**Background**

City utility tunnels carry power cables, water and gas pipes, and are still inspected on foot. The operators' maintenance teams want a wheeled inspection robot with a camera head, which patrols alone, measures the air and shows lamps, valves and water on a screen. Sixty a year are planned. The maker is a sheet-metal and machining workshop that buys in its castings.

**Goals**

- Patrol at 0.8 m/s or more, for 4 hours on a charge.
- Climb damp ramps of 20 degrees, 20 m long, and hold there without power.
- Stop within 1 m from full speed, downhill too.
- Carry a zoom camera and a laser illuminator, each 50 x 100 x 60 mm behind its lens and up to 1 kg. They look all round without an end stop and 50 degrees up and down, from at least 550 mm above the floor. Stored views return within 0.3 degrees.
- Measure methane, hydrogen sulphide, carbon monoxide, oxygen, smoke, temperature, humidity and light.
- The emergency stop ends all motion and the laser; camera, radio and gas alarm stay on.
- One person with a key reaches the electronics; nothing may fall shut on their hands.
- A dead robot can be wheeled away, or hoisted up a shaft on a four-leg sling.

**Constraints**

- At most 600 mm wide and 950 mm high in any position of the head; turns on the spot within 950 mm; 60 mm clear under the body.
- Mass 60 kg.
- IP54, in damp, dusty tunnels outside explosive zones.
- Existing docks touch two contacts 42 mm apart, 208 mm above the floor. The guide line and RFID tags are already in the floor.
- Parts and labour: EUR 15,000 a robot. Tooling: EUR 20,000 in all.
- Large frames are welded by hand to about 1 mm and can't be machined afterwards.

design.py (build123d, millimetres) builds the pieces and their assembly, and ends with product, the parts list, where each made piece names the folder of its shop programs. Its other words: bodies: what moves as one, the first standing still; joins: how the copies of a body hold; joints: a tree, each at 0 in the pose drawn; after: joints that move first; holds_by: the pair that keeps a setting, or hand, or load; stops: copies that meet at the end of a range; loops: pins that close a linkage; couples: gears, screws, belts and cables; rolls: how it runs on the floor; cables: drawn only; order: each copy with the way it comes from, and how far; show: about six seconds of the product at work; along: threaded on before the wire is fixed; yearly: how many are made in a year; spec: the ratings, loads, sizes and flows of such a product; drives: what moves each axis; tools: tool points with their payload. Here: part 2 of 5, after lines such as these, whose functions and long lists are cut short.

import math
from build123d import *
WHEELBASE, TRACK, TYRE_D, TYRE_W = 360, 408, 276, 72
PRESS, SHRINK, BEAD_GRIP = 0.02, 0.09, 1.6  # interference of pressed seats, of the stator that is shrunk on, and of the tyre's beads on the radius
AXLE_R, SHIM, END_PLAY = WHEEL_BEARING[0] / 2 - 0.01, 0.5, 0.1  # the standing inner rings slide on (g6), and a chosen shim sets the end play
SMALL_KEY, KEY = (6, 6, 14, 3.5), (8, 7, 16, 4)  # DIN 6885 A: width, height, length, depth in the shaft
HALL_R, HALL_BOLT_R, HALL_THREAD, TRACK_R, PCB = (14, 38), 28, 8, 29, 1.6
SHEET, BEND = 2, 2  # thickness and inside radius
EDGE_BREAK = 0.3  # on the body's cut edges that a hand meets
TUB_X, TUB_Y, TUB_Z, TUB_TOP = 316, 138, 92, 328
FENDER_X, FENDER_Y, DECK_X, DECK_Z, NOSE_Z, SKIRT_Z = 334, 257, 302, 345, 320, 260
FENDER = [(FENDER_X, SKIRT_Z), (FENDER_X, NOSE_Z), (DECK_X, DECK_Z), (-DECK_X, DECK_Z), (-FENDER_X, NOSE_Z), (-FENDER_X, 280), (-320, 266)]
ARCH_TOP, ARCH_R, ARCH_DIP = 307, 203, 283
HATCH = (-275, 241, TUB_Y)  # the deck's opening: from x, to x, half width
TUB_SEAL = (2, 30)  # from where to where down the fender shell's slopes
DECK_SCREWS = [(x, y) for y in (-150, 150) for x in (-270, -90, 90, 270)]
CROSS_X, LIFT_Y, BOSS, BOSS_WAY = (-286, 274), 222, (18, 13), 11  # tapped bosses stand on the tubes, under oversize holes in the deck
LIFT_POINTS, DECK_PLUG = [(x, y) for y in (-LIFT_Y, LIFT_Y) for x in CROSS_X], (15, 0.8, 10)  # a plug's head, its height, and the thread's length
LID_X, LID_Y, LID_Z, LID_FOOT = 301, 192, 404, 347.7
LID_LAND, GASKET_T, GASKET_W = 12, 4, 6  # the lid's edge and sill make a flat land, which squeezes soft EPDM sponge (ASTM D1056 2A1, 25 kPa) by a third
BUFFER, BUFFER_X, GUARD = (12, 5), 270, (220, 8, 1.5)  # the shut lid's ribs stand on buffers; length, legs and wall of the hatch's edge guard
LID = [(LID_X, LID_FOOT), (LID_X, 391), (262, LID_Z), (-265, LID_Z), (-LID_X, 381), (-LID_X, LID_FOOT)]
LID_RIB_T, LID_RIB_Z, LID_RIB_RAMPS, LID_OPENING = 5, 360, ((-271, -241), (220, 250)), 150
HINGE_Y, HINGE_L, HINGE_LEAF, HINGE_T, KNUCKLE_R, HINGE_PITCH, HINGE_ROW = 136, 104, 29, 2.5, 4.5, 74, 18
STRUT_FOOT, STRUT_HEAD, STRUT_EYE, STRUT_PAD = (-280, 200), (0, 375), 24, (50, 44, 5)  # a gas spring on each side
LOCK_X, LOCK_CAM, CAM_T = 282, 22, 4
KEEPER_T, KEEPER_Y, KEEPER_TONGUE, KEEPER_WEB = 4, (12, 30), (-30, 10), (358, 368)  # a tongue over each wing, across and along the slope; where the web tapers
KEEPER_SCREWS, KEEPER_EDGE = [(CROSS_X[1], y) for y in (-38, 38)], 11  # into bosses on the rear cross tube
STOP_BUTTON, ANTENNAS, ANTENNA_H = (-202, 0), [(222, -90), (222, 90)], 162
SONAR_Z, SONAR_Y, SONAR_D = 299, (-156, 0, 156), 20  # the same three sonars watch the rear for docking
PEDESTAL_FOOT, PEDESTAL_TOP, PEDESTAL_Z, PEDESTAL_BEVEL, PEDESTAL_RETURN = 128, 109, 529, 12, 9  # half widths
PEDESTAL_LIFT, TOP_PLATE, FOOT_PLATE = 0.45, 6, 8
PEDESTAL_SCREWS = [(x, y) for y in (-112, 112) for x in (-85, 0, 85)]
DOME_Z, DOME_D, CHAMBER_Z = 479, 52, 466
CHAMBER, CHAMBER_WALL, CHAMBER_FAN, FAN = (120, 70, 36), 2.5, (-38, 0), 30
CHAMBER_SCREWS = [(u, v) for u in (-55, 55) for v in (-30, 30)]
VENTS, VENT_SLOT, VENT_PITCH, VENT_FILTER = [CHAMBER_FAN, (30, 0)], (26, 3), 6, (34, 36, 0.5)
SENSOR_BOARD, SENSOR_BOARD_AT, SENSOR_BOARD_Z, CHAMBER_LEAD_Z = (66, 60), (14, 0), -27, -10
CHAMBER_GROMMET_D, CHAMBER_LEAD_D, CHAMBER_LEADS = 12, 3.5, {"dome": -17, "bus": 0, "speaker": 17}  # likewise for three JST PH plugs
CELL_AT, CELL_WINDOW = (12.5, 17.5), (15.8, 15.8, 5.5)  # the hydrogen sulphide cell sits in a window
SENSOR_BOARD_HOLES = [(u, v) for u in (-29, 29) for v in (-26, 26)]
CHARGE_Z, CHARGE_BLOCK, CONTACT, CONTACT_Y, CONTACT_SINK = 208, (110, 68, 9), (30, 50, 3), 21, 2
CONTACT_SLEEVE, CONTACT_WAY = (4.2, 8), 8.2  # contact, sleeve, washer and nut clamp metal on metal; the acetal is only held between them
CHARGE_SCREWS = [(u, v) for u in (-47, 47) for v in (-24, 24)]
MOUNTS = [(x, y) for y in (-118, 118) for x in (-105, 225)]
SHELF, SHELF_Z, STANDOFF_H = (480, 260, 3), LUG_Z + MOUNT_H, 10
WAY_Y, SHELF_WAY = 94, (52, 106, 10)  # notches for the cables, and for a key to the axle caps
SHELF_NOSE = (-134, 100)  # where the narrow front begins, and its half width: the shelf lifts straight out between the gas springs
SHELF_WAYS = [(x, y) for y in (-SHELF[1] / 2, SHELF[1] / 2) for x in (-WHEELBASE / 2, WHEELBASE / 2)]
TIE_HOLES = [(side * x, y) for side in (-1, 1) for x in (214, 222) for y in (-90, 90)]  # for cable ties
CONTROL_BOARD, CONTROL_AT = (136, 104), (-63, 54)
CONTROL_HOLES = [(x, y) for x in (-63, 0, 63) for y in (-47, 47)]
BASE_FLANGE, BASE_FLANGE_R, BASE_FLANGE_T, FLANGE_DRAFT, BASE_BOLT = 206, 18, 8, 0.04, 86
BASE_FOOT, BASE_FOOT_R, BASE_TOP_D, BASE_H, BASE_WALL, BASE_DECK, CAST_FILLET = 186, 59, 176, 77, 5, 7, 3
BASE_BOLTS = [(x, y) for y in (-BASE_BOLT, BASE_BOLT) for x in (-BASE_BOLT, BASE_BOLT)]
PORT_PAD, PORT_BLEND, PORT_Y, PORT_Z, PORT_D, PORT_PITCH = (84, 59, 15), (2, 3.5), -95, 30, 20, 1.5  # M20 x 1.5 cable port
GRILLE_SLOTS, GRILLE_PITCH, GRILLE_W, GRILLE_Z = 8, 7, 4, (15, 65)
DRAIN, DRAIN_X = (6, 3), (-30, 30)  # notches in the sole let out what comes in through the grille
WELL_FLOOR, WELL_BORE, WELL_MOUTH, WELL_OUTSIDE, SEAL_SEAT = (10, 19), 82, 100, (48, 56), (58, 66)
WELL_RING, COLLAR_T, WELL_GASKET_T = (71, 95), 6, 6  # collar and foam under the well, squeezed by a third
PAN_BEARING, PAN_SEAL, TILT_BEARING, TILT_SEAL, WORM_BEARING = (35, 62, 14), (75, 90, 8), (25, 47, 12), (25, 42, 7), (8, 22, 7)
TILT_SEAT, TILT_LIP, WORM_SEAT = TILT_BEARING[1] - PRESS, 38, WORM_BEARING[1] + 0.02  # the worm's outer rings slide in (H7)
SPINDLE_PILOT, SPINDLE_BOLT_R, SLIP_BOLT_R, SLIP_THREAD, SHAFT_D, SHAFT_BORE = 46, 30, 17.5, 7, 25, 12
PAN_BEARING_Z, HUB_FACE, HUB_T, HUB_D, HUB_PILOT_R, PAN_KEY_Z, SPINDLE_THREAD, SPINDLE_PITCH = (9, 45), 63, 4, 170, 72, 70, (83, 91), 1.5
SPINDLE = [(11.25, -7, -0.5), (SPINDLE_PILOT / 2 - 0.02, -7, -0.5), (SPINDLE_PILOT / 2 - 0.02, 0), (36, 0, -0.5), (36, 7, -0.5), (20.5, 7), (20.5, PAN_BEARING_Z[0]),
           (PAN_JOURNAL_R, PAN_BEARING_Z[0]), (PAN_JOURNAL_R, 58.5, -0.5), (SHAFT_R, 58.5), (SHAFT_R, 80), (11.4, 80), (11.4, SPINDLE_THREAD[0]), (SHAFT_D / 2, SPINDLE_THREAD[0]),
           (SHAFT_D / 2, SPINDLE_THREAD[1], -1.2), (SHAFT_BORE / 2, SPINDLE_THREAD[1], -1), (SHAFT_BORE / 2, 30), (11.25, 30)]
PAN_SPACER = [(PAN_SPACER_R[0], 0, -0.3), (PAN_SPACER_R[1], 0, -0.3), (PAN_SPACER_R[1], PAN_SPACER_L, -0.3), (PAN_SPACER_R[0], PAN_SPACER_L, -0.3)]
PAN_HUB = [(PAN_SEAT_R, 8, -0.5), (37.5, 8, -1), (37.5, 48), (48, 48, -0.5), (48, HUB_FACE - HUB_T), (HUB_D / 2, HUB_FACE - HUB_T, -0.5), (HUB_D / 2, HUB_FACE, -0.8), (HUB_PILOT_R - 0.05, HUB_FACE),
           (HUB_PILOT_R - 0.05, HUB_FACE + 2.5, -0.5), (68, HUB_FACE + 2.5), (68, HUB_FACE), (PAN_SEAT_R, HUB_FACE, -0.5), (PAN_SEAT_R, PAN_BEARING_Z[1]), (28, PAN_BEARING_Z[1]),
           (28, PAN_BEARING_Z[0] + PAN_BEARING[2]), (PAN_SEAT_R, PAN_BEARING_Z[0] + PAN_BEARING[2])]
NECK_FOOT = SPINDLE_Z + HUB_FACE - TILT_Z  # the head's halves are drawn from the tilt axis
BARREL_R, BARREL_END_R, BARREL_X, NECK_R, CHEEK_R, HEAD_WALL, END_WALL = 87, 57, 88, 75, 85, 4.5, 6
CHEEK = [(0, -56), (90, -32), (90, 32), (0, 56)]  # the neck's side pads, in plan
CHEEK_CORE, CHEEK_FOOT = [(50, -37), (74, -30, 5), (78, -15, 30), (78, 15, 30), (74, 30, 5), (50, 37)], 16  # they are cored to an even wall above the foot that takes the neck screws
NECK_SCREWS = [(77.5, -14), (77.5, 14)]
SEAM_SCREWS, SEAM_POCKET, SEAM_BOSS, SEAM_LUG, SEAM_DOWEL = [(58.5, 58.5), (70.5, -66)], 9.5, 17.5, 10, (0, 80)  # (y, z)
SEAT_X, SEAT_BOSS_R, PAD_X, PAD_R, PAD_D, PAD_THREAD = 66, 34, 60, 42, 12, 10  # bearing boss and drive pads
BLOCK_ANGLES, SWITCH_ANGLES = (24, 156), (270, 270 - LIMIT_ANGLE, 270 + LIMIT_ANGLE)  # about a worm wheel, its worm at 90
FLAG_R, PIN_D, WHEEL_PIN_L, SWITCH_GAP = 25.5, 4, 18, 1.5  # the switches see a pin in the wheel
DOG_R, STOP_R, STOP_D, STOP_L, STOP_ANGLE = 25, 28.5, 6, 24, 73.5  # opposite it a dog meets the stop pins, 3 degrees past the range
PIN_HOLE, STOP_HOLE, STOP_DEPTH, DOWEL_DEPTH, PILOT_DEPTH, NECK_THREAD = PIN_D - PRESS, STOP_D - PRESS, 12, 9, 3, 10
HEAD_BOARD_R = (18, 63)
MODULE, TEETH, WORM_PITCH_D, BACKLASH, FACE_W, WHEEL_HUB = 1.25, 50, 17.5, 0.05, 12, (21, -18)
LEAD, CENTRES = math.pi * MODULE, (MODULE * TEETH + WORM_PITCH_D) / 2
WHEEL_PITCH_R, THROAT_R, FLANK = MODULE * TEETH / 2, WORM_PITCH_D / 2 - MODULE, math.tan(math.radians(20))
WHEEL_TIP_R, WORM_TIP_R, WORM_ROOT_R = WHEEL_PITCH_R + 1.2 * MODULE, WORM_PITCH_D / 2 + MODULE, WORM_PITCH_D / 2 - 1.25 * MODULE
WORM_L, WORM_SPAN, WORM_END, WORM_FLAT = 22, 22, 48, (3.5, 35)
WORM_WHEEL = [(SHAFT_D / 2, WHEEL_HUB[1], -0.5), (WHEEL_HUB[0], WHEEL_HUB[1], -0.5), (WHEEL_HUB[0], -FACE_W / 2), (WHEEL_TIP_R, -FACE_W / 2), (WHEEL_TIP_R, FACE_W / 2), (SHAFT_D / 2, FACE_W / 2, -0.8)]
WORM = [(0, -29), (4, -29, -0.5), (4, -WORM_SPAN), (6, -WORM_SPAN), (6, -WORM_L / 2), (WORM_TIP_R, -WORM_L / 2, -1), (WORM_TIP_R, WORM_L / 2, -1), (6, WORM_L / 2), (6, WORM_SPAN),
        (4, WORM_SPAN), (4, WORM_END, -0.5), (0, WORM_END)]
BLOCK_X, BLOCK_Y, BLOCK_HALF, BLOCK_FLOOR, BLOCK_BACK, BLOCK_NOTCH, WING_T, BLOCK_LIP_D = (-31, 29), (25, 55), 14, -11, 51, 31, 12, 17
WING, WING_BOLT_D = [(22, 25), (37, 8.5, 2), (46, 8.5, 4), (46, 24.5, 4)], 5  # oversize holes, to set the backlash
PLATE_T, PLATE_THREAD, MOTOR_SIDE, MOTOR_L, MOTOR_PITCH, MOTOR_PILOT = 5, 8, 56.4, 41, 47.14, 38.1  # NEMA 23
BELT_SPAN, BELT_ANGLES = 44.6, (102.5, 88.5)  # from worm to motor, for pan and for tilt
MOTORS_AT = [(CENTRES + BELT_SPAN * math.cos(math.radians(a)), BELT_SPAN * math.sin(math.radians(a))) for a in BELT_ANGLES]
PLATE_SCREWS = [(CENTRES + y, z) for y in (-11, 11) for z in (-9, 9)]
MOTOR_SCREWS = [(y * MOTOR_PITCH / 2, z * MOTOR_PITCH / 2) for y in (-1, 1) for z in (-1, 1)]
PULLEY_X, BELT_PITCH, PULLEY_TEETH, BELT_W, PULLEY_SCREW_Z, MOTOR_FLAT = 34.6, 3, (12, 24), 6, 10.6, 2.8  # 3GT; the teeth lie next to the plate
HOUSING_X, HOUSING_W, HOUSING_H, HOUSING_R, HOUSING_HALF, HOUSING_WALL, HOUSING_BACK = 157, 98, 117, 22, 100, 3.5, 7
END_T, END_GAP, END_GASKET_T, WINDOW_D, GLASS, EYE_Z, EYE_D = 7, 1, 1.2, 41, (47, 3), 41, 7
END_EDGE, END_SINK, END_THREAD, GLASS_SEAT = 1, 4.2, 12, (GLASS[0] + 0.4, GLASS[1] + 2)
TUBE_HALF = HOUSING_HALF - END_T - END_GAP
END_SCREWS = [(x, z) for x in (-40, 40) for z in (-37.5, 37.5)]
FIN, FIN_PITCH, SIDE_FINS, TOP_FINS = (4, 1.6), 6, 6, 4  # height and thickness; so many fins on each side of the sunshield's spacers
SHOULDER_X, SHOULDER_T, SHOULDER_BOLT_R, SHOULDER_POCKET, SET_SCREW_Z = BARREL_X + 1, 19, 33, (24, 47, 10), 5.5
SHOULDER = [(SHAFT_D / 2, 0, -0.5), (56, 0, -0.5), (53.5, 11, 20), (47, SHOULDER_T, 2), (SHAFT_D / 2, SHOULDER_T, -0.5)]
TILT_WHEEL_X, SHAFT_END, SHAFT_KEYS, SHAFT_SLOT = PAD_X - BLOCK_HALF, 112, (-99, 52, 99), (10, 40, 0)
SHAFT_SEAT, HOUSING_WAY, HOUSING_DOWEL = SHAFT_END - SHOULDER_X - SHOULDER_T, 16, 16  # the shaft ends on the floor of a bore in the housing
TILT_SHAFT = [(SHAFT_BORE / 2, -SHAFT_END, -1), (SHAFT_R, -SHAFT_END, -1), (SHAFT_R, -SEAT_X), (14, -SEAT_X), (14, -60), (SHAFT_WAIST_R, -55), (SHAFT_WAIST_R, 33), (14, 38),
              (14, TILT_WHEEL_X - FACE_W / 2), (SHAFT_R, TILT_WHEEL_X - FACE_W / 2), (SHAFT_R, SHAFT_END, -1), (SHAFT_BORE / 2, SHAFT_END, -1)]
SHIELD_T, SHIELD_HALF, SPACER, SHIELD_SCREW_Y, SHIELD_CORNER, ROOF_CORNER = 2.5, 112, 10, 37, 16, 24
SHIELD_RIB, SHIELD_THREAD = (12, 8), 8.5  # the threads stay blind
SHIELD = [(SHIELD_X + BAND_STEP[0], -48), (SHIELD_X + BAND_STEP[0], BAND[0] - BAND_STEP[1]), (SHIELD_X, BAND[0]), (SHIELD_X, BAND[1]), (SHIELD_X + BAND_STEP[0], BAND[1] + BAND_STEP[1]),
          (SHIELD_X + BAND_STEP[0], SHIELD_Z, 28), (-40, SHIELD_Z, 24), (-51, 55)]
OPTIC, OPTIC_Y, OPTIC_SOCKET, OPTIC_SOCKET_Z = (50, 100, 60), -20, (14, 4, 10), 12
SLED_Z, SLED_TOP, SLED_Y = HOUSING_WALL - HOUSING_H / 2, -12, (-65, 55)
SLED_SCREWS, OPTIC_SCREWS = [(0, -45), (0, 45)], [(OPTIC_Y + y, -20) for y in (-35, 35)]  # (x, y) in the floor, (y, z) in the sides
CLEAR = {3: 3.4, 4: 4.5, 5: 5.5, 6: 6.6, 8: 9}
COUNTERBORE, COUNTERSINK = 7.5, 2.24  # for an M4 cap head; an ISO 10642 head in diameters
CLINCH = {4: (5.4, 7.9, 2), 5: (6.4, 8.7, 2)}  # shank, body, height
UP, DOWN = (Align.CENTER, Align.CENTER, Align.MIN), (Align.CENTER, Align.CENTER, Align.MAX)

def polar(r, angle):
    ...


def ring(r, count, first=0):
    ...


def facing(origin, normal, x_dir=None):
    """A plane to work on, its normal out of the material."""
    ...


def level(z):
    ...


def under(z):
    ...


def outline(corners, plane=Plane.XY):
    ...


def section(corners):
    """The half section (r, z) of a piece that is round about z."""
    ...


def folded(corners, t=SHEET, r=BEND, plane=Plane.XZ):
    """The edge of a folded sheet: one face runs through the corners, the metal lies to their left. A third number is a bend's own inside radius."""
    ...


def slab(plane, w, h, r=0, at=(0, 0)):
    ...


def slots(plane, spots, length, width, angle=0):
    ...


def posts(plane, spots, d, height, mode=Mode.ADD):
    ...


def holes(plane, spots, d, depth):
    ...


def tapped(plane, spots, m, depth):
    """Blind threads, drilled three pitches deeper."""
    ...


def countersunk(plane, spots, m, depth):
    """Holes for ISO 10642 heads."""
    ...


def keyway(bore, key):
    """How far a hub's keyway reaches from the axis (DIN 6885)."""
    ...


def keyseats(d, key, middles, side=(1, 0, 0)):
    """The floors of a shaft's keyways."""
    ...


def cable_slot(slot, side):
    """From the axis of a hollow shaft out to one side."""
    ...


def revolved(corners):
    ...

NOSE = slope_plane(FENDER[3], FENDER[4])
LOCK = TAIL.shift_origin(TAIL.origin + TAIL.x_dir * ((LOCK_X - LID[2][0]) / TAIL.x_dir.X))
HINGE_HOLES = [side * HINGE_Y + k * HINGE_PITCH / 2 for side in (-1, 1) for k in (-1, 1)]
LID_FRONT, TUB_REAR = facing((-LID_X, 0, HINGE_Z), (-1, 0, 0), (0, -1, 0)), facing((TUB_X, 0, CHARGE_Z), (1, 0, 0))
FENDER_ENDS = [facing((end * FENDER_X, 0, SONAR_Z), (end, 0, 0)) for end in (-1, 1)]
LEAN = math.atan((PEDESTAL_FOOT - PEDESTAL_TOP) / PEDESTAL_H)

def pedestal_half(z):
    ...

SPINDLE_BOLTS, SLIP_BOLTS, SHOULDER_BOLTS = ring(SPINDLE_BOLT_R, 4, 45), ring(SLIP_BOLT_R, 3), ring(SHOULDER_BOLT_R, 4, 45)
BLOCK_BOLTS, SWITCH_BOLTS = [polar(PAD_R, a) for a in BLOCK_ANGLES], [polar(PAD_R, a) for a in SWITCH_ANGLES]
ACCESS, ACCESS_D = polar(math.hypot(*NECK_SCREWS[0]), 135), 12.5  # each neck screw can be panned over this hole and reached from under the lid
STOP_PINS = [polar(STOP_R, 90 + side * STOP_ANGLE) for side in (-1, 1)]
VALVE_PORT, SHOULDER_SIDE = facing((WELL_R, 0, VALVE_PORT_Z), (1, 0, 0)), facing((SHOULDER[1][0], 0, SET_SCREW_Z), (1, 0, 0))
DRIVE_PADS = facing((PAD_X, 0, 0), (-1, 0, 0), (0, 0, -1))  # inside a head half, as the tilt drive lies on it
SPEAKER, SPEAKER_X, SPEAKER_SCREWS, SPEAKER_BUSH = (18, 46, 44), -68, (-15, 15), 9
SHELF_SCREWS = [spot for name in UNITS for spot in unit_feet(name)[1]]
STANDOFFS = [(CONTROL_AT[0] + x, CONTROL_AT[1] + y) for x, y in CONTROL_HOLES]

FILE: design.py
def make_shelf():
    with BuildPart() as shelf:
        with BuildSketch():
            for end, width in ((SHELF_NOSE[0], SHELF[1]), (-SHELF[0] / 2, 2 * SHELF_NOSE[1])):
                with Locations((end, 0)):
                    RectangleRounded(SHELF[0] / 2 - end, width, 10, align=(Align.MIN, Align.CENTER))
        extrude(amount=SHELF[2])
        holes(level(SHELF[2]), MOUNTS, CLEAR[5], SHELF[2])
        holes(level(SHELF[2]), SHELF_SCREWS, CLEAR[4], SHELF[2])
        holes(level(SHELF[2]), STANDOFFS, 4.2, SHELF[2])
        holes(level(SHELF[2]), TIE_HOLES, 4, SHELF[2])
        for spot in SHELF_WAYS:
            extrude(slab(Plane.XY, *SHELF_WAY, spot), SHELF[2], mode=Mode.SUBTRACT)
    return shelf.part


def contact_seat(y):
    return slab(level(CHARGE_BLOCK[2]), CONTACT[0] + 0.4, CONTACT[1] + 0.4, 4.2, (y, 0))


def make_charge_block():
    w, h, t = CHARGE_BLOCK
    with BuildPart() as block:
        extrude(slab(Plane.XY, w, h, 6), t)
        for y in (-CONTACT_Y, CONTACT_Y):
            extrude(contact_seat(y), -CONTACT_SINK, mode=Mode.SUBTRACT)
        holes(level(t), [(-CONTACT_Y, 0), (CONTACT_Y, 0)], CONTACT_WAY, t)
        countersunk(level(t), CHARGE_SCREWS, 4, t)
    return block.part


def make_charge_contact():
    with BuildPart() as contact:
        extrude(slab(Plane.XY, CONTACT[0], CONTACT[1], 4), CONTACT[2])
        countersunk(level(CONTACT[2]), [(0, 0)], 4, CONTACT[2])
    return contact.part


def make_control_board():
    with BuildPart() as board:
        extrude(slab(Plane.XY, *CONTROL_BOARD, 3), PCB)
        holes(level(PCB), CONTROL_HOLES, 3.2, PCB)
    return board.part


# ---------------------------------------------------------------- fender shell and lid
def make_fender_wrap():
    with BuildPart() as wrap:
        extrude(folded(FENDER), FENDER_Y - SHEET, both=True)
        chamfer(wrap.edges().filter_by(Axis.Y).sort_by(Axis.Z)[:4], EDGE_BREAK)  # the lower edges of tail and nose
        extrude(slab(level(DECK_Z), HATCH[1] - HATCH[0], 2 * HATCH[2], 15, ((HATCH[0] + HATCH[1]) / 2, 0)), -SHEET, mode=Mode.SUBTRACT)
        holes(level(DECK_Z), DECK_SCREWS, CLEAR[5] + 0.5, SHEET)
        holes(level(DECK_Z), LIFT_POINTS + KEEPER_SCREWS, BOSS_WAY, SHEET)
        holes(NOSE, [(HINGE_ROW, y) for y in HINGE_HOLES], CLINCH[4][0], SHEET)
        for end in FENDER_ENDS:
            holes(end, [(y, 0) for y in SONAR_Y], SONAR_D, SHEET)
    return wrap.part


def make_fender_skirt():
    """Two wheel arches, blended by one arc between the wheels."""
    x, z = WHEELBASE / 2, ARCH_TOP - ARCH_R
    blend = (x * x + (ARCH_DIP - z) ** 2 - ARCH_R ** 2) / (2 * (ARCH_TOP - ARCH_DIP))
    share = ARCH_R / (ARCH_R + blend)
    touch = (x * (1 - share), z + (ARCH_DIP + blend - z) * share)
    end = x + math.sqrt(ARCH_R ** 2 - (SKIRT_Z - z) ** 2)
    with BuildPart() as skirt:
        extrude(outline([(*FENDER[0], 2), *[(*c, SHEET + BEND) for c in FENDER[1:-1]], (FENDER[-2][0] + FENDER[-2][1] - SKIRT_Z, SKIRT_Z)], Plane.XZ), SHEET / 2, both=True)
        with BuildSketch(Plane.XZ):
            with BuildLine():
                ThreePointArc((-end, SKIRT_Z), (-x, ARCH_TOP), (-touch[0], touch[1]))
                ThreePointArc((-touch[0], touch[1]), (0, ARCH_DIP), touch)
                ThreePointArc(touch, (x, ARCH_TOP), (end, SKIRT_Z))
                Line((end, SKIRT_Z), (-end, SKIRT_Z))
            make_face()
        extrude(amount=SHEET, both=True, mode=Mode.SUBTRACT)
        chamfer(skirt.faces().filter_by(Plane.XZ).edges(), EDGE_BREAK)
    return skirt.part


def lid_frame(outer, inner, t, r=0):
    """A flat frame between two distances from the lid's outside."""
    with BuildPart() as frame:
        extrude(slab(Plane.XY, 2 * (LID_X - outer), 2 * (LID_Y - outer), r), t)
        extrude(slab(Plane.XY, 2 * (LID_X - inner), 2 * (LID_Y - inner), 3), t, mode=Mode.SUBTRACT)
    return frame.part


def make_lid_gasket():
    return lid_frame((LID_LAND - GASKET_W) / 2, (LID_LAND + GASKET_W) / 2, GASKET_T, GASKET_W)


def make_lid_sill():
    return lid_frame(SHEET, LID_LAND, SHEET)


def make_edge_guard():
    """Grips the hatch's front edge, where the lid's cables pass; z = 0 on the deck."""
    length, leg, wall = GUARD
    with BuildPart() as guard:
        extrude(outline([(-leg, wall), (-leg, 0), (0, 0), (0, -SHEET), (-leg, -SHEET), (-leg, -SHEET - wall), (wall, -SHEET - wall, 2), (wall, wall, 2)], Plane.XZ), length / 2, both=True)
    return guard.part


def make_tub_seal():
    """Lies under a slope of the fender shell, on the edges of the tub's end; x runs down the slope."""
    start, end = TUB_SEAL
    with BuildPart() as seal:
        extrude(slab(Plane.XY, end - start, 2 * TUB_Y + 10, 2, ((start + end) / 2, 0)), GASKET_T)
        holes(level(GASKET_T), [(HINGE_ROW, y) for y in HINGE_HOLES[1:3]], CLEAR[4], GASKET_T)
    return seal.part


def make_keeper():
    """The open cam passes between two tongues that lie square to the lock; turned, its bevels ride under them and draw the lid down."""
    root, tip = (LOCK.from_local_coords((u, 0, -LOCK_CAM)) for u in KEEPER_TONGUE)
    (inner, outer), (low, high), foot = KEEPER_Y, KEEPER_WEB, DECK_Z + KEEPER_T
    toe, half = (v + KEEPER_EDGE for v in KEEPER_SCREWS[1])
    side = [(half, DECK_Z), (half, low), (outer, high, 3), (outer, LID_Z), (inner, LID_Z), (inner, high, 3)]
    with BuildPart() as keeper:
        extrude(folded([(toe, foot), (root.X, foot), (root.X, root.Z), (tip.X, tip.Z)], KEEPER_T, KEEPER_T), half, both=True)
        extrude(outline(side + [(-y, *rest) for y, *rest in side[::-1]], Plane.YZ), toe + 5, (1, 0, 0), mode=Mode.INTERSECT)
        holes(level(foot), KEEPER_SCREWS, CLEAR[8] + 1, KEEPER_T)
    return keeper.part


def make_lid_wrap():
    with BuildPart() as wrap:
        extrude(folded(LID), LID_Y - SHEET, both=True)
        holes(level(LID_Z), [STOP_BUTTON], 22.3, SHEET)
        holes(level(LID_Z), ANTENNAS, 16.2, SHEET)
        holes(level(LID_Z), PEDESTAL_SCREWS, CLEAR[6], SHEET)
        extrude(slab(level(LID_Z), LID_OPENING, LID_OPENING, 20), -SHEET, mode=Mode.SUBTRACT)
        holes(LID_FRONT, [(y, HINGE_ROW) for y in HINGE_HOLES], CLINCH[4][0], SHEET)
        holes(LOCK, [(0, 0)], 19.2, SHEET)
    return wrap.part


def make_lid_side():
    with BuildPart() as plate:
        extrude(outline([LID[0], *[(*c, SHEET + BEND) for c in LID[1:-1]], LID[-1]], Plane.XZ), SHEET / 2, both=True)
        chamfer(plate.faces().filter_by(Plane.XZ).edges(), EDGE_BREAK)
    return plate.part


def make_lid_rib():
    """Its ends stand on the sill, its heel on a buffer."""
    (a, b), (c, d), low = *LID_RIB_RAMPS, LID_FOOT + SHEET
    with BuildPart() as rib:
        with BuildSketch(Plane.XZ):
            add(outline([LID[0], *[(*corner, 10) for corner in LID[1:-1]], LID[-1]]))
            offset(amount=-SHEET)
            add(outline([(a, low), (a, DECK_Z), (d, DECK_Z), (d, low), (c, LID_RIB_Z, 20), (b, LID_RIB_Z, 20)]), mode=Mode.SUBTRACT)
        extrude(amount=LID_RIB_T / 2, both=True)
        holes(Plane.XZ.offset(LID_RIB_T / 2), [STRUT_HEAD], CLEAR[6], LID_RIB_T)
    return rib.part


# ---------------------------------------------------------------- pedestal
def make_pedestal_side():
    """One side with both bevelled corners, on -y."""
    def plan(z):
        a, b = pedestal_half(z), pedestal_half(z) - PEDESTAL_BEVEL
        return [(side * x, y, z) for side in (-1, 1) for x, y in ((a, PEDESTAL_RETURN - b), (a, -b), (b, -a))]
    with BuildPart() as form:
        ConvexPolyhedron(plan(LID_Z + PEDESTAL_LIFT) + plan(PEDESTAL_Z))
        fillet([e for e in form.edges() if e.bounding_box().size.Z > 1 and e.center().Y < PEDESTAL_BEVEL - (PEDESTAL_FOOT + PEDESTAL_TOP) / 2 + 1], SHEET + BEND)
    skin = [f for f in form.faces() if abs(f.normal_at().Z) < 0.5 and f.normal_at().Y < 0.5]
    with BuildPart() as side:
        add(Solid.thicken(Shell(skin), -SHEET))
    return side.part


def pedestal_panel(z):
    """The flat front or back, its origin at height z on the outer face."""
    edge = lambda at: (pedestal_half(at) - PEDESTAL_BEVEL - PEDESTAL_RETURN - 0.1, (at - z) / math.cos(LEAN))
    (a, low), (b, high) = edge(LID_Z + PEDESTAL_LIFT), edge(PEDESTAL_Z)
    return outline([(-a, low), (a, low), (b, high), (-b, high)])


def make_pedestal_front():
    with BuildPart() as panel:
        extrude(pedestal_panel(DOME_Z), SHEET, (0, 0, -1))
        holes(Plane.XY, [(0, 0)], 22.3, SHEET)
    return panel.part


def make_pedestal_back():
    """Air goes in over the sensors and out through the fan; a filter behind each vent keeps out dust and water"""
    with BuildPart() as panel:
        extrude(pedestal_panel(CHAMBER_Z), SHEET, (0, 0, -1))
        holes(Plane.XY, CHAMBER_SCREWS, CLEAR[3], SHEET)
        extrude(slots(Plane.XY, [(u, v + VENT_PITCH * k) for u, v in VENTS for k in range(-2, 3)], *VENT_SLOT), -SHEET, mode=Mode.SUBTRACT)
    return panel.part


def make_vent_filter():
    with BuildPart() as patch:
        extrude(slab(Plane.XY, *VENT_FILTER[:2], 3), VENT_FILTER[2])
    return patch.part


def pedestal_plate(z):
    """A plate whose upper edge meets the walls from inside at height z."""
    a = pedestal_half(z) - SHEET / math.cos(LEAN)
    b = a - PEDESTAL_BEVEL - 1
    return outline([(a, -b), (a, b), (b, a), (-b, a), (-a, b), (-a, -b), (-b, -a), (b, -a)])


def make_pedestal_top():
    with BuildPart() as plate:
        extrude(pedestal_plate(PEDESTAL_Z), TOP_PLATE, (0, 0, 1))
        holes(level(TOP_PLATE), BASE_BOLTS, CLEAR[8], TOP_PLATE)
        holes(level(TOP_PLATE), [(0, 0)], 50, TOP_PLATE)
        holes(level(TOP_PLATE), [ACCESS], ACCESS_D, TOP_PLATE)
        holes(level(TOP_PLATE), [(SPEAKER_X, y) for y in SPEAKER_SCREWS], CLEAR[4], TOP_PLATE)
        holes(level(TOP_PLATE), [(SPEAKER_X, 0)], 8, TOP_PLATE)
    return plate.part


def make_pedestal_foot():
    with BuildPart() as plate:
        extrude(pedestal_plate(LID_Z + FOOT_PLATE), FOOT_PLATE, (0, 0, 1))
        extrude(slab(Plane.XY, 224, 200, 12), FOOT_PLATE, mode=Mode.SUBTRACT)
        holes(level(FOOT_PLATE), PEDESTAL_SCREWS, 6, FOOT_PLATE)
    return plate.part


SENSOR_POSTS = [(SENSOR_BOARD_AT[0] + u, SENSOR_BOARD_AT[1] + v) for u, v in SENSOR_BOARD_HOLES]
FAN_SCREWS = [(CHAMBER_FAN[0] + k * 12, CHAMBER_FAN[1] + k * 12) for k in (-1, 1)]
FAN_SEAT, CHAMBER_SOLE = -13, facing((SENSOR_BOARD_AT[0], -CHAMBER[1] / 2, CHAMBER_LEAD_Z), (0, -1, 0))


def make_gas_chamber():
    """An open box, its mouth at z = 0 against the pedestal's back."""
    w, h, depth = CHAMBER
    floor = level(CHAMBER_WALL - depth)
    with BuildPart() as box:
        extrude(slab(Plane.XY, w, h, 5), -depth)
        extrude(slab(floor, w - 2 * CHAMBER_WALL, h - 2 * CHAMBER_WALL, 2.5), depth, mode=Mode.SUBTRACT)
        posts(floor, CHAMBER_SCREWS, 9, depth - CHAMBER_WALL)
        posts(floor, SENSOR_POSTS, 7, SENSOR_BOARD_Z + depth - CHAMBER_WALL)
        extrude(slab(floor, FAN + 5, FAN + 5, 3, CHAMBER_FAN), depth - CHAMBER_WALL)  # the fan's duct
        extrude(slab(level(FAN_SEAT), FAN + 1, FAN + 1, 1, CHAMBER_FAN), depth, mode=Mode.SUBTRACT)
        posts(floor, [CHAMBER_FAN], 26, depth, Mode.SUBTRACT)
        extrude(slab(floor, FAN, 16, at=(CHAMBER_FAN[0] + FAN / 2, 0)), 16, mode=Mode.SUBTRACT)
        holes(Plane.XY, CHAMBER_SCREWS, 4, 9)  # heat-set inserts M3
        holes(level(SENSOR_BOARD_Z), SENSOR_POSTS, 2.3, 7)
        holes(level(FAN_SEAT), FAN_SCREWS, 2.3, 9)
        holes(CHAMBER_SOLE, [(u, 0) for u in CHAMBER_LEADS.values()], CHAMBER_GROMMET_D, CHAMBER_WALL)
    return box.part


def make_chamber_gasket():
    with BuildPart() as gasket:
        with BuildSketch():
            RectangleRounded(CHAMBER[0] + 2, CHAMBER[1] + 2, 6)
            RectangleRounded(CHAMBER[0] - 22, CHAMBER[1] - 8, 3, mode=Mode.SUBTRACT)
            RectangleRounded(CHAMBER[0] - 8, CHAMBER[1] - 22, 3, mode=Mode.SUBTRACT)
        extrude(amount=END_GASKET_T)
        holes(level(2), CHAMBER_SCREWS, CLEAR[3], 2)
    return gasket.part


def make_speaker_gasket():
    with BuildPart() as gasket:
        extrude(slab(Plane.XY, *SPEAKER[:2], 3), END_GASKET_T)
        holes(level(END_GASKET_T), [(0, y) for y in SPEAKER_SCREWS], CLEAR[4], END_GASKET_T)
        holes(level(END_GASKET_T), [(0, 0)], 8, END_GASKET_T)
    return gasket.part


def well_ring(t):
    """Keeps what comes in through the grille out of the cable hole."""
    with BuildPart() as piece:
        posts(Plane.XY, [(0, 0)], WELL_RING[1], t)
        posts(Plane.XY, [(0, 0)], WELL_RING[0], t, Mode.SUBTRACT)
    return piece.part


def make_well_collar():
    return well_ring(COLLAR_T)


def make_well_gasket():
    return well_ring(WELL_GASKET_T)


def make_sensor_board():
    with BuildPart() as board:
        extrude(slab(Plane.XY, *SENSOR_BOARD, 2), PCB)
        holes(level(PCB), SENSOR_BOARD_HOLES, 3.2, PCB)
        with BuildSketch(), Locations(CELL_AT):
            RectangleRounded(*CELL_WINDOW)
        extrude(amount=PCB, mode=Mode.SUBTRACT)
    return board.part


# ---------------------------------------------------------------- head base and pan axis
def base_body(inset, start, end):
    """The base's flank between two heights, from a rounded square to a circle."""
    def plan(z):
        share = (z - BASE_FLANGE_T) / (BASE_H - BASE_FLANGE_T)
        side = BASE_FOOT + (BASE_TOP_D - BASE_FOOT) * share - 2 * inset
        return slab(level(z), side, side, BASE_FOOT_R + (BASE_TOP_D / 2 - 3 - BASE_FOOT_R) * share - inset)
    with BuildPart() as flank:
        loft([plan(start), plan(end)], ruled=True)
    return flank.part


def base_outside(below=0, above=0):
    """The casting's outer shape, with stock below the flange and above the top."""
    w, h, r = PORT_PAD
    with BuildPart() as casting:
        loft([slab(level(z), BASE_FLANGE - 2 * d, BASE_FLANGE - 2 * d, BASE_FLANGE_R - d) for z, d in ((-below, -FLANGE_DRAFT * below), (BASE_FLANGE_T, FLANGE_DRAFT * BASE_FLANGE_T))], ruled=True)
        add(base_body(0, BASE_FLANGE_T - 1, BASE_H + above))
        with BuildPart() as pad:  # the port's pad
            extrude(outline([(-w / 2 - 1, 1), (w / 2 + 1, 1), (w / 2 - 1, h, r), (1 - w / 2, h, r)], Plane.XZ), -PORT_Y + 2, (0, -1, 0))
            split(bisect_by=PORT_FACE, keep=Keep.BOTTOM)
            fillet(pad.faces().sort_by(Axis.Y)[0].edges().sort_by(Axis.Z)[1:], PORT_BLEND[0])
        fillet(casting.edges(Select.NEW).filter_by_position(Axis.Z, BASE_FLANGE_T + 1, BASE_H), PORT_BLEND[1])
        fillet(casting.faces().filter_by(Plane.XY).sort_by(Axis.Z)[1].inner_wires()[0].edges(), CAST_FILLET)
    return casting.part


def base_room(below=1, floor=WELL_FLOOR[0]):
    """The hollow round the well."""
    top = BASE_H - BASE_DECK
    with BuildPart() as room:
        add(base_body(BASE_WALL, -below, top))
        revolve(section([(0, floor), (WELL_OUTSIDE[0], floor), (WELL_OUTSIDE[1], top + 1), (0, top + 1)]), Axis.Z, mode=Mode.SUBTRACT)
        fillet(room.faces().sort_by(Axis.Z)[-1].edges(), CAST_FILLET)
    return room.part


PORT_FACE = facing((0, PORT_Y, PORT_Z), (0, -math.cos(math.radians(2)), math.sin(math.radians(2))))
GRILLE_Y = [(k - (GRILLE_SLOTS - 1) / 2) * GRILLE_PITCH for k in range(GRILLE_SLOTS)]
WELL = [(0, 0), (SPINDLE_PILOT / 2, 0), (SPINDLE_PILOT / 2, WELL_FLOOR[1]), (WELL_BORE / 2, WELL_FLOOR[1]), (WELL_BORE / 2, SEAL_SEAT[0]), (PAN_SEAL[1] / 2, SEAL_SEAT[0]),
        (PAN_SEAL[1] / 2, SEAL_SEAT[1], -0.5), (WELL_MOUTH / 2, SEAL_SEAT[1]), (WELL_MOUTH / 2, BASE_H), (0, BASE_H)]


def make_head_base():
    with BuildPart() as base:
        add(base_outside())
        add(base_room(), mode=Mode.SUBTRACT)
        revolve(section(WELL), Axis.Z, mode=Mode.SUBTRACT)
        holes(level(WELL_FLOOR[1]), SPINDLE_BOLTS, CLEAR[5], WELL_FLOOR[1])
        holes(level(BASE_FLANGE_T), BASE_BOLTS, CLEAR[8], BASE_FLANGE_T)
        holes(level(BASE_H), [ACCESS], ACCESS_D, 2 * BASE_DECK)
        holes(PORT_FACE, [(0, 0)], PORT_D, 16)
        extrude(slots(Plane.YZ.offset(-75), [(y, sum(GRILLE_Z) / 2) for y in GRILLE_Y], GRILLE_Z[1] - GRILLE_Z[0], GRILLE_W, 90), -25, mode=Mode.SUBTRACT)
        with Locations(*[(x, BASE_FOOT / 2) for x in DRAIN_X]):
            Box(DRAIN[0], 30, DRAIN[1], align=UP, mode=Mode.SUBTRACT)
    return base.part


def make_pan_spindle():
    with BuildPart() as spindle:
        revolve(section(SPINDLE), Axis.Z)
        holes(level(SPINDLE[4][1]), SPINDLE_BOLTS, 5, SPINDLE[4][1])
        tapped(under(SPINDLE[0][1]), SLIP_BOLTS, 3, SLIP_THREAD)
        extrude(keyseats(SHAFT_D, KEY, [PAN_KEY_Z]), KEY[1], mode=Mode.SUBTRACT)
    return spindle.part


def make_pan_spacer():
    """Takes the lock nut's force from inner ring to inner ring, past the balls; it is faced to suit its hub."""
    return revolved(PAN_SPACER)


HUB_SCREWS = [(side * x, y) for side in (-1, 1) for x, y in NECK_SCREWS]

def make_pan_hub():
    with BuildPart() as hub:
        revolve(section(PAN_HUB), Axis.Z)
        tapped(level(HUB_FACE), BLOCK_BOLTS + SWITCH_BOLTS[:1], 4, PAD_THREAD)
        countersunk(under(HUB_FACE - HUB_T), HUB_SCREWS, 5, HUB_T)
    return hub.part


# ---------------------------------------------------------------- head body
BARREL_ARC = (BARREL_X ** 2 + (BARREL_R - BARREL_END_R) ** 2) / (2 * (BARREL_R - BARREL_END_R))
SEAM_HOLES = [(side * y, z) for side in (-1, 1) for y, z in SEAM_SCREWS]


def barrel(wall, start, end):
    radius = lambda x: BARREL_R - BARREL_ARC + math.sqrt((BARREL_ARC - wall) ** 2 - x * x)
    with BuildPart() as body:
        with BuildSketch(Plane.XZ) as body_section:
            with BuildLine():
                ThreePointArc(*[(x, radius(x)) for x in (start, end / 2, end)])
                Polyline((end, radius(end)), (end, 0), (start, 0), (start, radius(start)))
            make_face()
            if wall:
                fillet(body_section.vertices().group_by(Axis.X)[-1].sort_by(Axis.Y)[-1], CAST_FILLET)
        revolve(axis=Axis.X)
    return body.part


def half_outside(foot=NECK_FOOT, end=BARREL_X):
    """Barrel, neck and cheek on the +x side of the seam."""
    with BuildPart() as outside:
        with BuildSketch(level(foot)):
            Circle(CHEEK_R)
            add(outline(CHEEK), mode=Mode.INTERSECT)
            Circle(NECK_R)
            Rectangle(BARREL_X, 2 * BARREL_R, align=(Align.MIN, Align.CENTER), mode=Mode.INTERSECT)
        extrude(amount=-30 - foot)
        add(barrel(0, 0, end))
        with Locations(*[Pos(SEAM_LUG, y, z) * Rot(0, 90, 0) for y, z in SEAM_HOLES]):  # pockets for the seam screws
            Cone(SEAM_POCKET / 2, SEAM_POCKET / 2 + 1, PAD_X - SEAM_LUG, align=UP, mode=Mode.SUBTRACT)
    return outside.part


def half_room(foot=NECK_FOOT - 1, stock=0):
    """The hollow, less its bosses; stock stands on the faces that are machined."""
    with BuildPart() as room:
        with BuildSketch(level(foot)):
            Circle(NECK_R - HEAD_WALL)
            Rectangle(BARREL_X, 2 * BARREL_R, align=(Align.MIN, Align.CENTER), mode=Mode.INTERSECT)
        extrude(amount=-30 - foot)
        add(barrel(HEAD_WALL, 0, BARREL_X - END_WALL))
        extrude(outline(CHEEK_CORE, level(NECK_FOOT + CHEEK_FOOT)), 45, (0, 0, 1))
        posts(Plane.YZ, SEAM_HOLES, SEAM_BOSS, PAD_X, Mode.SUBTRACT)
        posts(Plane.YZ, [SEAM_DOWEL], 11, PAD_X, Mode.SUBTRACT)
        end = BARREL_X - END_WALL
        revolve(outline([(SEAT_X - stock, 0), (SEAT_X - stock, SEAT_BOSS_R), (end, SEAT_BOSS_R, CAST_FILLET), (end, PAD_R), (BARREL_X, PAD_R), (BARREL_X, 0)]), Axis.X, mode=Mode.SUBTRACT)
        holes(DRIVE_PADS.offset(stock), BLOCK_BOLTS + SWITCH_BOLTS, PAD_D, 25)
        for angle in BLOCK_ANGLES + SWITCH_ANGLES:  # ribs from the bearing boss to the pads
            extrude(slab(DRIVE_PADS.offset(PAD_X - SEAT_X - 2).location * Rot(0, 0, angle), 14, 8, at=(PAD_R - 7, 0)), -20, mode=Mode.SUBTRACT)
    return room.part


BEARING_BORE = [(0, SEAT_X), (TILT_SEAT / 2 + 0.5, SEAT_X), (TILT_SEAT / 2, SEAT_X + 0.5), (TILT_SEAT / 2, SEAT_X + TILT_BEARING[2]), (TILT_LIP / 2, SEAT_X + TILT_BEARING[2]),
                (TILT_LIP / 2, BARREL_X - TILT_SEAL[2]), (TILT_SEAL[1] / 2, BARREL_X - TILT_SEAL[2]), (TILT_SEAL[1] / 2, BARREL_X - 0.5), (TILT_SEAL[1] / 2 + 0.5, BARREL_X), (0, BARREL_X)]


def make_head_half():
    """Two of these, turned to face each other, make the head: each is tapped on -y and drilled clear on +y."""
    seam, foot = Plane.YZ.offset(SEAM_LUG), under(NECK_FOOT)
    with BuildPart() as half:
        add(half_outside())
        add(half_room(), mode=Mode.SUBTRACT)
        revolve(outline([(x, r) for r, x in BEARING_BORE]), Axis.X, mode=Mode.SUBTRACT)
        holes(seam, SEAM_HOLES[:2], 4, SEAM_LUG)
        holes(seam, SEAM_HOLES[2:], CLEAR[4], SEAM_LUG)
        posts(Plane.YZ, [SEAM_DOWEL], PIN_HOLE, DOWEL_DEPTH, Mode.SUBTRACT)
        tapped(DRIVE_PADS, BLOCK_BOLTS + SWITCH_BOLTS, 4, PAD_THREAD)
        holes(DRIVE_PADS.offset(PAD_X - SEAT_X), STOP_PINS, STOP_HOLE, STOP_DEPTH)
        holes(foot, [(0, 0)], 2 * HUB_PILOT_R, PILOT_DEPTH)
        tapped(foot, NECK_SCREWS, 5, NECK_THREAD)
    return half.part


HEAD_BOARD_HOLES = [(v, -u) for u, v in BLOCK_BOLTS + SWITCH_BOLTS]


def make_head_board():
    """Seen from the middle of the head, y up."""
    with BuildPart() as board:
        posts(Plane.XY, [(0, 0)], 2 * HEAD_BOARD_R[1], PCB)
        holes(level(PCB), [(0, 0)], 2 * HEAD_BOARD_R[0], PCB)
        holes(level(PCB), HEAD_BOARD_HOLES, 4.3, PCB)
    return board.part


# ---------------------------------------------------------------- worm drive
def wheel_flank(side, y, z):
    """The point of the wheel's flank that the worm touches in the plane z, at y from the wheel's axis."""
    depth, rise = CENTRES - y, LEAD / math.tau
    r = math.hypot(depth, z)
    x = side * (LEAD / 4 - (r - WORM_PITCH_D / 2) * FLANK) - rise * math.atan2(z, depth)
    touch = (WHEEL_PITCH_R - y) / (side * FLANK * depth / r - rise * z / r ** 2)
    return Vector(touch, y).rotate(Axis.Z, math.degrees((touch - x) / WHEEL_PITCH_R))


def wheel_gap(z):
    """The gap between two teeth in the plane z."""
    root = CENTRES - math.sqrt((WORM_TIP_R + 0.8 * MODULE) ** 2 - z ** 2)
    steps = [0, 1 / 3, 2 / 3, 1]
    left, right = ([wheel_flank(side, root + (WHEEL_TIP_R - root) * step, z) for step in steps] for side in (-1, 1))
    with BuildSketch(level(z)) as gap:
        with BuildLine():
            add(Edge.make_spline(left, parameters=steps))
            Line(left[-1], right[-1])
            add(Edge.make_spline(right[::-1], parameters=steps))
            Line(right[0], left[0])
        make_face()
    return gap.sketch


def make_worm_wheel():
    """Its throat and flanks wrap the worm; the holes for flag pin and dog are reamed in a jig."""
    with BuildPart() as gap:
        loft([wheel_gap(k * (FACE_W + 0.6) / 6) for k in range(-3, 4)])
    with BuildPart() as wheel:
        revolve(section(WORM_WHEEL), Axis.Z)
        Torus(CENTRES, THROAT_R, mode=Mode.SUBTRACT)
        with PolarLocations(0, TEETH):
            add(gap.part, mode=Mode.SUBTRACT)
        extrude(slab(level(WHEEL_HUB[1]), 2 * keyway(SHAFT_D, KEY) - 20, KEY[0], at=(10, 0)), FACE_W / 2 - WHEEL_HUB[1], mode=Mode.SUBTRACT)
        holes(level(FACE_W / 2), [(0, -FLAG_R)], PIN_HOLE, FACE_W)
        holes(level(FACE_W / 2), [(0, DOG_R)], STOP_HOLE, FACE_W)
    return wheel.part


def worm_gap(r):
    """Width of the worm's groove at radius r."""
    return LEAD / 2 + BACKLASH + 2 * (r - WORM_PITCH_D / 2) * FLANK


def make_worm():
    """Single start, right hand."""
    top = WORM_TIP_R + 0.3
    with BuildPart() as groove:
        sweep(section([(WORM_ROOT_R, -worm_gap(WORM_ROOT_R) / 2), (top, -worm_gap(top) / 2), (top, worm_gap(top) / 2), (WORM_ROOT_R, worm_gap(WORM_ROOT_R) / 2)]),
              Wire([Edge.make_helix(LEAD, LEAD, WORM_PITCH_D / 2)]), is_frenet=True)
    with BuildPart() as worm:
        revolve(section(WORM), Axis.Z)
        for turn in range(-4, 4):
            add(Pos(0, 0, turn * LEAD) * groove.part, mode=Mode.SUBTRACT)
        with Locations((WORM_FLAT[0] + 1, 0, WORM_FLAT[1])):
            Box(2, 10, WORM_END, align=UP, mode=Mode.SUBTRACT)
    return worm.part


def worm_room(back, floor):
    return outline([(-WORM_SPAN, 0), (WORM_SPAN, 0), (WORM_SPAN, back, 5.5), (-WORM_SPAN, back, 5.5)], level(floor))


def make_worm_block():
    end = Plane.YZ.offset(BLOCK_X[1])
    with BuildPart() as block:
        with Locations((sum(BLOCK_X) / 2, sum(BLOCK_Y) / 2)):
            Box(BLOCK_X[1] - BLOCK_X[0], BLOCK_Y[1] - BLOCK_Y[0], 2 * BLOCK_HALF)
        for side in (-1, 1):
            end_x = BLOCK_X[side > 0]
            wing = [(side * c[0], *c[1:]) for c in WING] + [(end_x, WING[3][1], 5.5 * (side < 0)), (end_x, CENTRES), (side * WORM_SPAN, CENTRES)]
            extrude(outline(wing, level(-BLOCK_HALF)), WING_T, (0, 0, 1))
        for back, floor in ((BLOCK_BACK, BLOCK_FLOOR), (BLOCK_NOTCH, -BLOCK_HALF)):  # room for the worm, and for the wheel to pass
            extrude(worm_room(back, floor), 2 * BLOCK_HALF, (0, 0, 1), mode=Mode.SUBTRACT)
        with Locations(end.location * Pos(CENTRES, 0)):
            CounterSinkHole(WORM_SEAT / 2, WORM_SEAT / 2 + 0.5, 2 * BLOCK_X[1] + SHIM, 90)
        holes(end, [(CENTRES, 0)], BLOCK_LIP_D, BLOCK_X[1] - BLOCK_X[0])
        tapped(end, PLATE_SCREWS, 3, PLATE_THREAD)
        holes(level(WING_T - BLOCK_HALF), BLOCK_BOLTS, WING_BOLT_D, WING_T)
    return block.part


def motor_plate(centre):
    """Carries the motor and keeps the worm's outer bearing; its x and y are the drive's y and z."""
    (y, z), half = centre, MOTOR_SIDE / 2
    with BuildPart() as plate:
        extrude(outline([(BLOCK_Y[0], 0.5 - BLOCK_HALF, 1), (BLOCK_Y[1], 0.5 - BLOCK_HALF, 1), (BLOCK_Y[1], z - half - 4, 2), (y + half, z - half - 0.5, 4), (y + half, z + half, 4.6),
                         (y - half, z + half, 4.6), (y - half, z - half, 4.6), (BLOCK_Y[0], z - half - 4, 2)]), PLATE_T, (0, 0, 1))
        holes(level(PLATE_T), [(CENTRES, 0)], BLOCK_LIP_D, PLATE_T)
        holes(level(PLATE_T), [centre], MOTOR_PILOT + 1, PLATE_T)  # room to tension the belt
        countersunk(level(PLATE_T), PLATE_SCREWS, 3, PLATE_T)
        holes(level(PLATE_T), [(y + u, z + v) for u, v in MOTOR_SCREWS], 4, PLATE_T)
    return plate.part


def make_pan_motor_plate():
    return motor_plate(MOTORS_AT[0])


def make_tilt_motor_plate():
    return motor_plate(MOTORS_AT[1])


def make_stepper():
    """NEMA 23 case, its face at z = 0."""
    with BuildPart() as motor:
        with BuildSketch():
            RectangleRounded(MOTOR_SIDE, MOTOR_SIDE, 4.6)
        extrude(amount=-MOTOR_L)
        with BuildSketch(level(-5)):
            with GridLocations(MOTOR_PITCH + 6, MOTOR_PITCH + 6, 2, 2):
                RectangleRounded(15, 15, 4.5)
        extrude(amount=-MOTOR_L, mode=Mode.SUBTRACT)
        posts(Plane.XY, [(0, 0)], MOTOR_PILOT, 1.6)
        holes(Plane.XY, MOTOR_SCREWS, 5, 5)
        holes(level(1.6), [(0, 0)], 6.4, 7)
        holes(level(-5), [(0, 0)], 26.2, 28)
    return motor.part


def make_stepper_rotor():
    with BuildPart() as rotor:
        revolve(section([(0, -32.9), (13, -32.9), (13, -5.1), (3.175, -5.1), (3.175, 20.6, -0.4), (0, 20.6)]), Axis.Z)
        with Locations((MOTOR_FLAT + 1, 0, 3)):
            Box(2, 8, 20, align=UP, mode=Mode.SUBTRACT)
    return rotor.part


def pulley_r(teeth):
    return teeth * BELT_PITCH / (2 * math.pi) - 0.38


def make_pulley(teeth, bore):
    r, hub = pulley_r(teeth), 7
    flange = max(r + 1.5, hub + 0.5)
    with BuildPart() as wheel:
        revolve(section([(bore / 2, 0), (flange, 0), (flange, 0.8), (r, 0.8), (r, 7.5), (flange, 7.5), (flange, 8.3), (hub, 8.3), (hub, 13), (bore / 2, 13)]), Axis.Z)
        posts(level(0.8), ring(r - 0.3, teeth), 1.7, 6.7, Mode.SUBTRACT)
        holes(facing((hub, 0, PULLEY_SCREW_Z), (1, 0, 0)), [(0, 0)], 3, hub)
    return wheel.part


def make_belt():
    """The large pulley is at the origin, the small one along x."""
    with BuildPart() as belt:
        for more, mode in ((1.25, Mode.ADD), (0, Mode.SUBTRACT)):
            a, b = (pulley_r(n) + more for n in PULLEY_TEETH)
            spread = math.degrees(math.acos((b - a) / BELT_SPAN))
            small = [Vector(BELT_SPAN, 0) + Vector(polar(a, turn)) for turn in (-spread, 0, spread)]
            large = [polar(b, turn) for turn in (spread, 180, -spread)]
            with BuildSketch():
                with BuildLine():
                    ThreePointArc(*small)
                    Line(small[2], large[0])
                    ThreePointArc(*large)
                    Line(large[2], small[0])
                make_face()
            extrude(amount=BELT_W, dir=(0, 0, 1), mode=mode)
    return belt.part


def make_home_switch():
    """Inductive switch; it looks along -x, its screw at the origin, in a slot to set the gap."""
    nose = PAD_R - FLAG_R - PIN_D / 2 - SWITCH_GAP
    with BuildPart() as switch:
        extrude(slab(Plane.XY, 24, 8, 1, (12 - nose, 0)), 7)
        extrude(slots(Plane.XY, [(0, 0)], 6.2, 4.2), 7, mode=Mode.SUBTRACT)
    return switch.part


def make_slip_ring():
    with BuildPart() as capsule:
        revolve(section([(0, -2.4), (22.25, -2.4), (22.25, 0), (11, 0), (11, 30), (3.9, 30), (3.9, 38), (0, 38)]), Axis.Z)
        holes(Plane.XY, SLIP_BOLTS, CLEAR[3], 2.4)
    return capsule.part


def make_lock_nut():
    with BuildPart() as nut:
        revolve(section([(SHAFT_D / 2, 0), (19, 0, -0.5), (19, 7, -2), (SHAFT_D / 2, 7)]), Axis.Z)
        with PolarLocations(19, 4, 45):
            Box(4, 5, 7, align=UP, mode=Mode.SUBTRACT)
    return nut.part


# ---------------------------------------------------------------- tilt shaft and housings
def make_tilt_shaft():
    with BuildPart() as shaft:
        revolve(section(TILT_SHAFT), Axis.Z)
        extrude(keyseats(SHAFT_D, KEY, SHAFT_KEYS), KEY[1], mode=Mode.SUBTRACT)
        extrude(cable_slot(SHAFT_SLOT, (-1, 0, 0)), SHAFT_D, mode=Mode.SUBTRACT)  # cables to both housings
    return shaft.part


def make_shoulder():
    hub, rim, depth = SHOULDER_POCKET
    with BuildPart() as shoulder:
        revolve(section(SHOULDER), Axis.Z)
        revolve(section([(hub, 0), (rim, 0), (rim, depth), (hub, depth)]), Axis.Z, mode=Mode.SUBTRACT)
        extrude(slab(Plane.XY, 2 * keyway(SHAFT_D, KEY) - 20, KEY[0], at=(10, 0)), SHOULDER_T, mode=Mode.SUBTRACT)
        holes(level(SHOULDER_T), SHOULDER_BOLTS, CLEAR[5], SHOULDER_T)
        holes(level(SHOULDER_T), [(0, SHOULDER_BOLT_R)], PIN_HOLE, SHOULDER_T)
        holes(SHOULDER_SIDE, [(0, 0)], CLEAR[6], SHOULDER[1][0] - rim + 1)
        holes(SHOULDER_SIDE, [(0, 0)], 6, SHOULDER[1][0] - SHAFT_D / 2)
    return shoulder.part


def housing_outside(plane=Plane.XY):
    """The outside of the extrusion, with cooling fins under the sunshield."""
    places = lambda count: [k * FIN_PITCH for k in range(-count, count + 1) if k]
    with BuildSketch(plane) as outside:
        RectangleRounded(HOUSING_W, HOUSING_H, HOUSING_R)
        with Locations(*[Pos(HOUSING_W / 2, z) for z in places(SIDE_FINS)], *[Pos(x, HOUSING_H / 2) * Rot(0, 0, 90) for x in places(TOP_FINS)]):
            RectangleRounded(2 * FIN[0], FIN[1], 0.6)
    return outside.sketch


def housing_room(plane=Plane.XY):
    """The inside of the extrusion: a thick wall toward the shoulder, four solid screw lobes, two ribs for the sunshield."""
    with BuildSketch(plane) as room:
        RectangleRounded(HOUSING_W - 2 * HOUSING_WALL, HOUSING_H - 2 * HOUSING_WALL, HOUSING_R - HOUSING_WALL)
        with Locations((-HOUSING_W / 2, 0)):
            Rectangle(2 * HOUSING_BACK, 2 * END_SCREWS[-1][1], mode=Mode.SUBTRACT)
        with Locations(*END_SCREWS):
            Circle(5, mode=Mode.SUBTRACT)
        with Locations(*[(math.copysign(abs(x) + 5, x), z) for x, z in END_SCREWS]):
            Rectangle(10, 10, mode=Mode.SUBTRACT)
        with Locations(Pos(HOUSING_W / 2, 0), Pos(0, HOUSING_H / 2) * Rot(0, 0, 90)):
            RectangleRounded(2 * SHIELD_RIB[0], SHIELD_RIB[1], 2, mode=Mode.SUBTRACT)
    return room.sketch


HOUSING_BACK_FACE, HOUSING_SOLE = facing((-HOUSING_W / 2, 0, 0), (-1, 0, 0)), facing((0, 0, -HOUSING_H / 2), (0, 0, -1), (-1, 0, 0))
HOUSING_ENDS = [facing((0, side * TUBE_HALF, 0), (0, side, 0)) for side in (-1, 1)]
SHIELD_SCREWS = [facing(origin, normal) for y in (-SHIELD_SCREW_Y, SHIELD_SCREW_Y) for origin, normal in (((HOUSING_W / 2, y, 0), (1, 0, 0)), ((0, y, HOUSING_H / 2), (0, 0, 1)))]


def make_housing():
    with BuildPart() as tube:
        extrude(housing_outside(Plane.XZ), TUBE_HALF, both=True)
        extrude(housing_room(Plane.XZ), TUBE_HALF, both=True, mode=Mode.SUBTRACT)
        for end in HOUSING_ENDS:
            tapped(end, END_SCREWS, 4, END_THREAD)
        holes(HOUSING_BACK_FACE, [(0, 0)], SHAFT_D, SHAFT_SEAT)
        holes(HOUSING_BACK_FACE, [(0, 0)], HOUSING_WAY, HOUSING_BACK)
        holes(HOUSING_BACK_FACE, SHOULDER_BOLTS, 5, HOUSING_BACK)
        holes(HOUSING_BACK_FACE, [(SHOULDER_BOLT_R, 0)], PIN_D + PRESS, HOUSING_BACK)
        countersunk(HOUSING_SOLE, SLED_SCREWS, 4, HOUSING_WALL)
        for seat in SHIELD_SCREWS:
            tapped(seat, [(0, 0)], 3, SHIELD_THREAD)
    return tube.part


def end_plate():
    """z = 0 is the inner face."""
    with BuildPart() as plate:
        extrude(slab(Plane.XY, HOUSING_W, HOUSING_H, HOUSING_R), END_T)
        chamfer(plate.edges().group_by(Axis.Z)[-1], END_EDGE)
        holes(level(END_T), END_SCREWS, CLEAR[4], END_T)
        holes(level(END_T), END_SCREWS, COUNTERBORE, END_SINK)
    return plate.part


def make_camera_front():
    with BuildPart() as plate:
        add(end_plate())
        holes(level(END_T), [(0, 0)], WINDOW_D, END_T)
        posts(Plane.XY, [(0, 0)], *GLASS_SEAT, Mode.SUBTRACT)
    return plate.part


def make_laser_front():
    with BuildPart() as plate:
        add(make_camera_front())
        holes(level(END_T), [(0, EYE_Z)], EYE_D, END_T)
    return plate.part


def make_rear_cap():
    return end_plate()


def make_end_gasket():
    with BuildPart() as gasket:
        with BuildSketch():
            RectangleRounded(HOUSING_W - 1, HOUSING_H - 1, HOUSING_R - 0.5)
            RectangleRounded(HOUSING_W - 30, HOUSING_H - 10, 12, mode=Mode.SUBTRACT)
            RectangleRounded(HOUSING_W - 10, 60, 4, mode=Mode.SUBTRACT)
        extrude(amount=END_GASKET_T)
        holes(level(2), END_SCREWS, CLEAR[4], 2)
    return gasket.part


def make_sunshield():
    with BuildPart() as form:
        extrude(folded(SHIELD, SHIELD_T, SHIELD_T), SHIELD_HALF, both=True)
        extrude(slab(level(SHIELD[0][1]), 2 * HOUSING_W, 2 * SHIELD_HALF, ROOF_CORNER, (SHIELD[-1][0] + HOUSING_W, 0)), HOUSING_H + SPACER, mode=Mode.INTERSECT)
    skin = [f for f in form.faces() if abs(f.normal_at().Y) < 0.01 and f.normal_at().dot(f.center().normalized()) > 0.7]
    with BuildPart() as shield:
        add(Solid.thicken(Shell(skin), -SHIELD_T))
        fillet([e for e in shield.edges() if e.center().Z < SHIELD[0][1] + 1 and e.length < 2 * SHIELD_T], SHIELD_CORNER)
        for seat in SHIELD_SCREWS:
            posts(seat, [(0, 0)], CLEAR[3], 15, Mode.SUBTRACT)
    return shield.part


def make_sled():
    """A channel: its web is screwed to the housing's floor, its legs to both sides of the optic."""
    half = OPTIC[0] / 2 + SHEET
    with BuildPart() as sled:
        extrude(folded([(-half, SLED_TOP), (-half, SLED_Z), (half, SLED_Z), (half, SLED_TOP)], plane=Plane.XZ.offset(-SLED_Y[0])), SLED_Y[1] - SLED_Y[0], (0, 1, 0))
        holes(level(SLED_Z + SHEET), SLED_SCREWS, CLINCH[4][0], SHEET)
        holes(Plane.YZ.offset(half), OPTIC_SCREWS, CLEAR[3], 2 * half)
    return sled.part


OPTIC_BACK = facing((0, OPTIC_Y + OPTIC[1] / 2, 0), (0, 1, 0), (-1, 0, 0))


def make_optic(lens_d, sockets):
    """A zoom block, tapped in both sides; its sockets face the rear cap."""
    front = Plane.XZ.offset(OPTIC[1] / 2 - OPTIC_Y)
    with BuildPart() as block:
        extrude(slab(front, OPTIC[0], OPTIC[2], 4), -OPTIC[1])
        posts(front, [(0, 0)], lens_d, 20)
        holes(front.offset(20), [(0, 0)], lens_d - 8, 4)
        for z in sockets:
            extrude(slab(OPTIC_BACK, OPTIC_SOCKET[0], OPTIC_SOCKET[2], at=(0, z)), OPTIC_SOCKET[1])
        for start in (-OPTIC[0] / 2, OPTIC[0] / 2 - 6):
            posts(Plane.YZ.offset(start), OPTIC_SCREWS, 3, 6, Mode.SUBTRACT)
    return block.part


def make_camera():
    return make_optic(42, (OPTIC_SOCKET_Z, -OPTIC_SOCKET_Z))
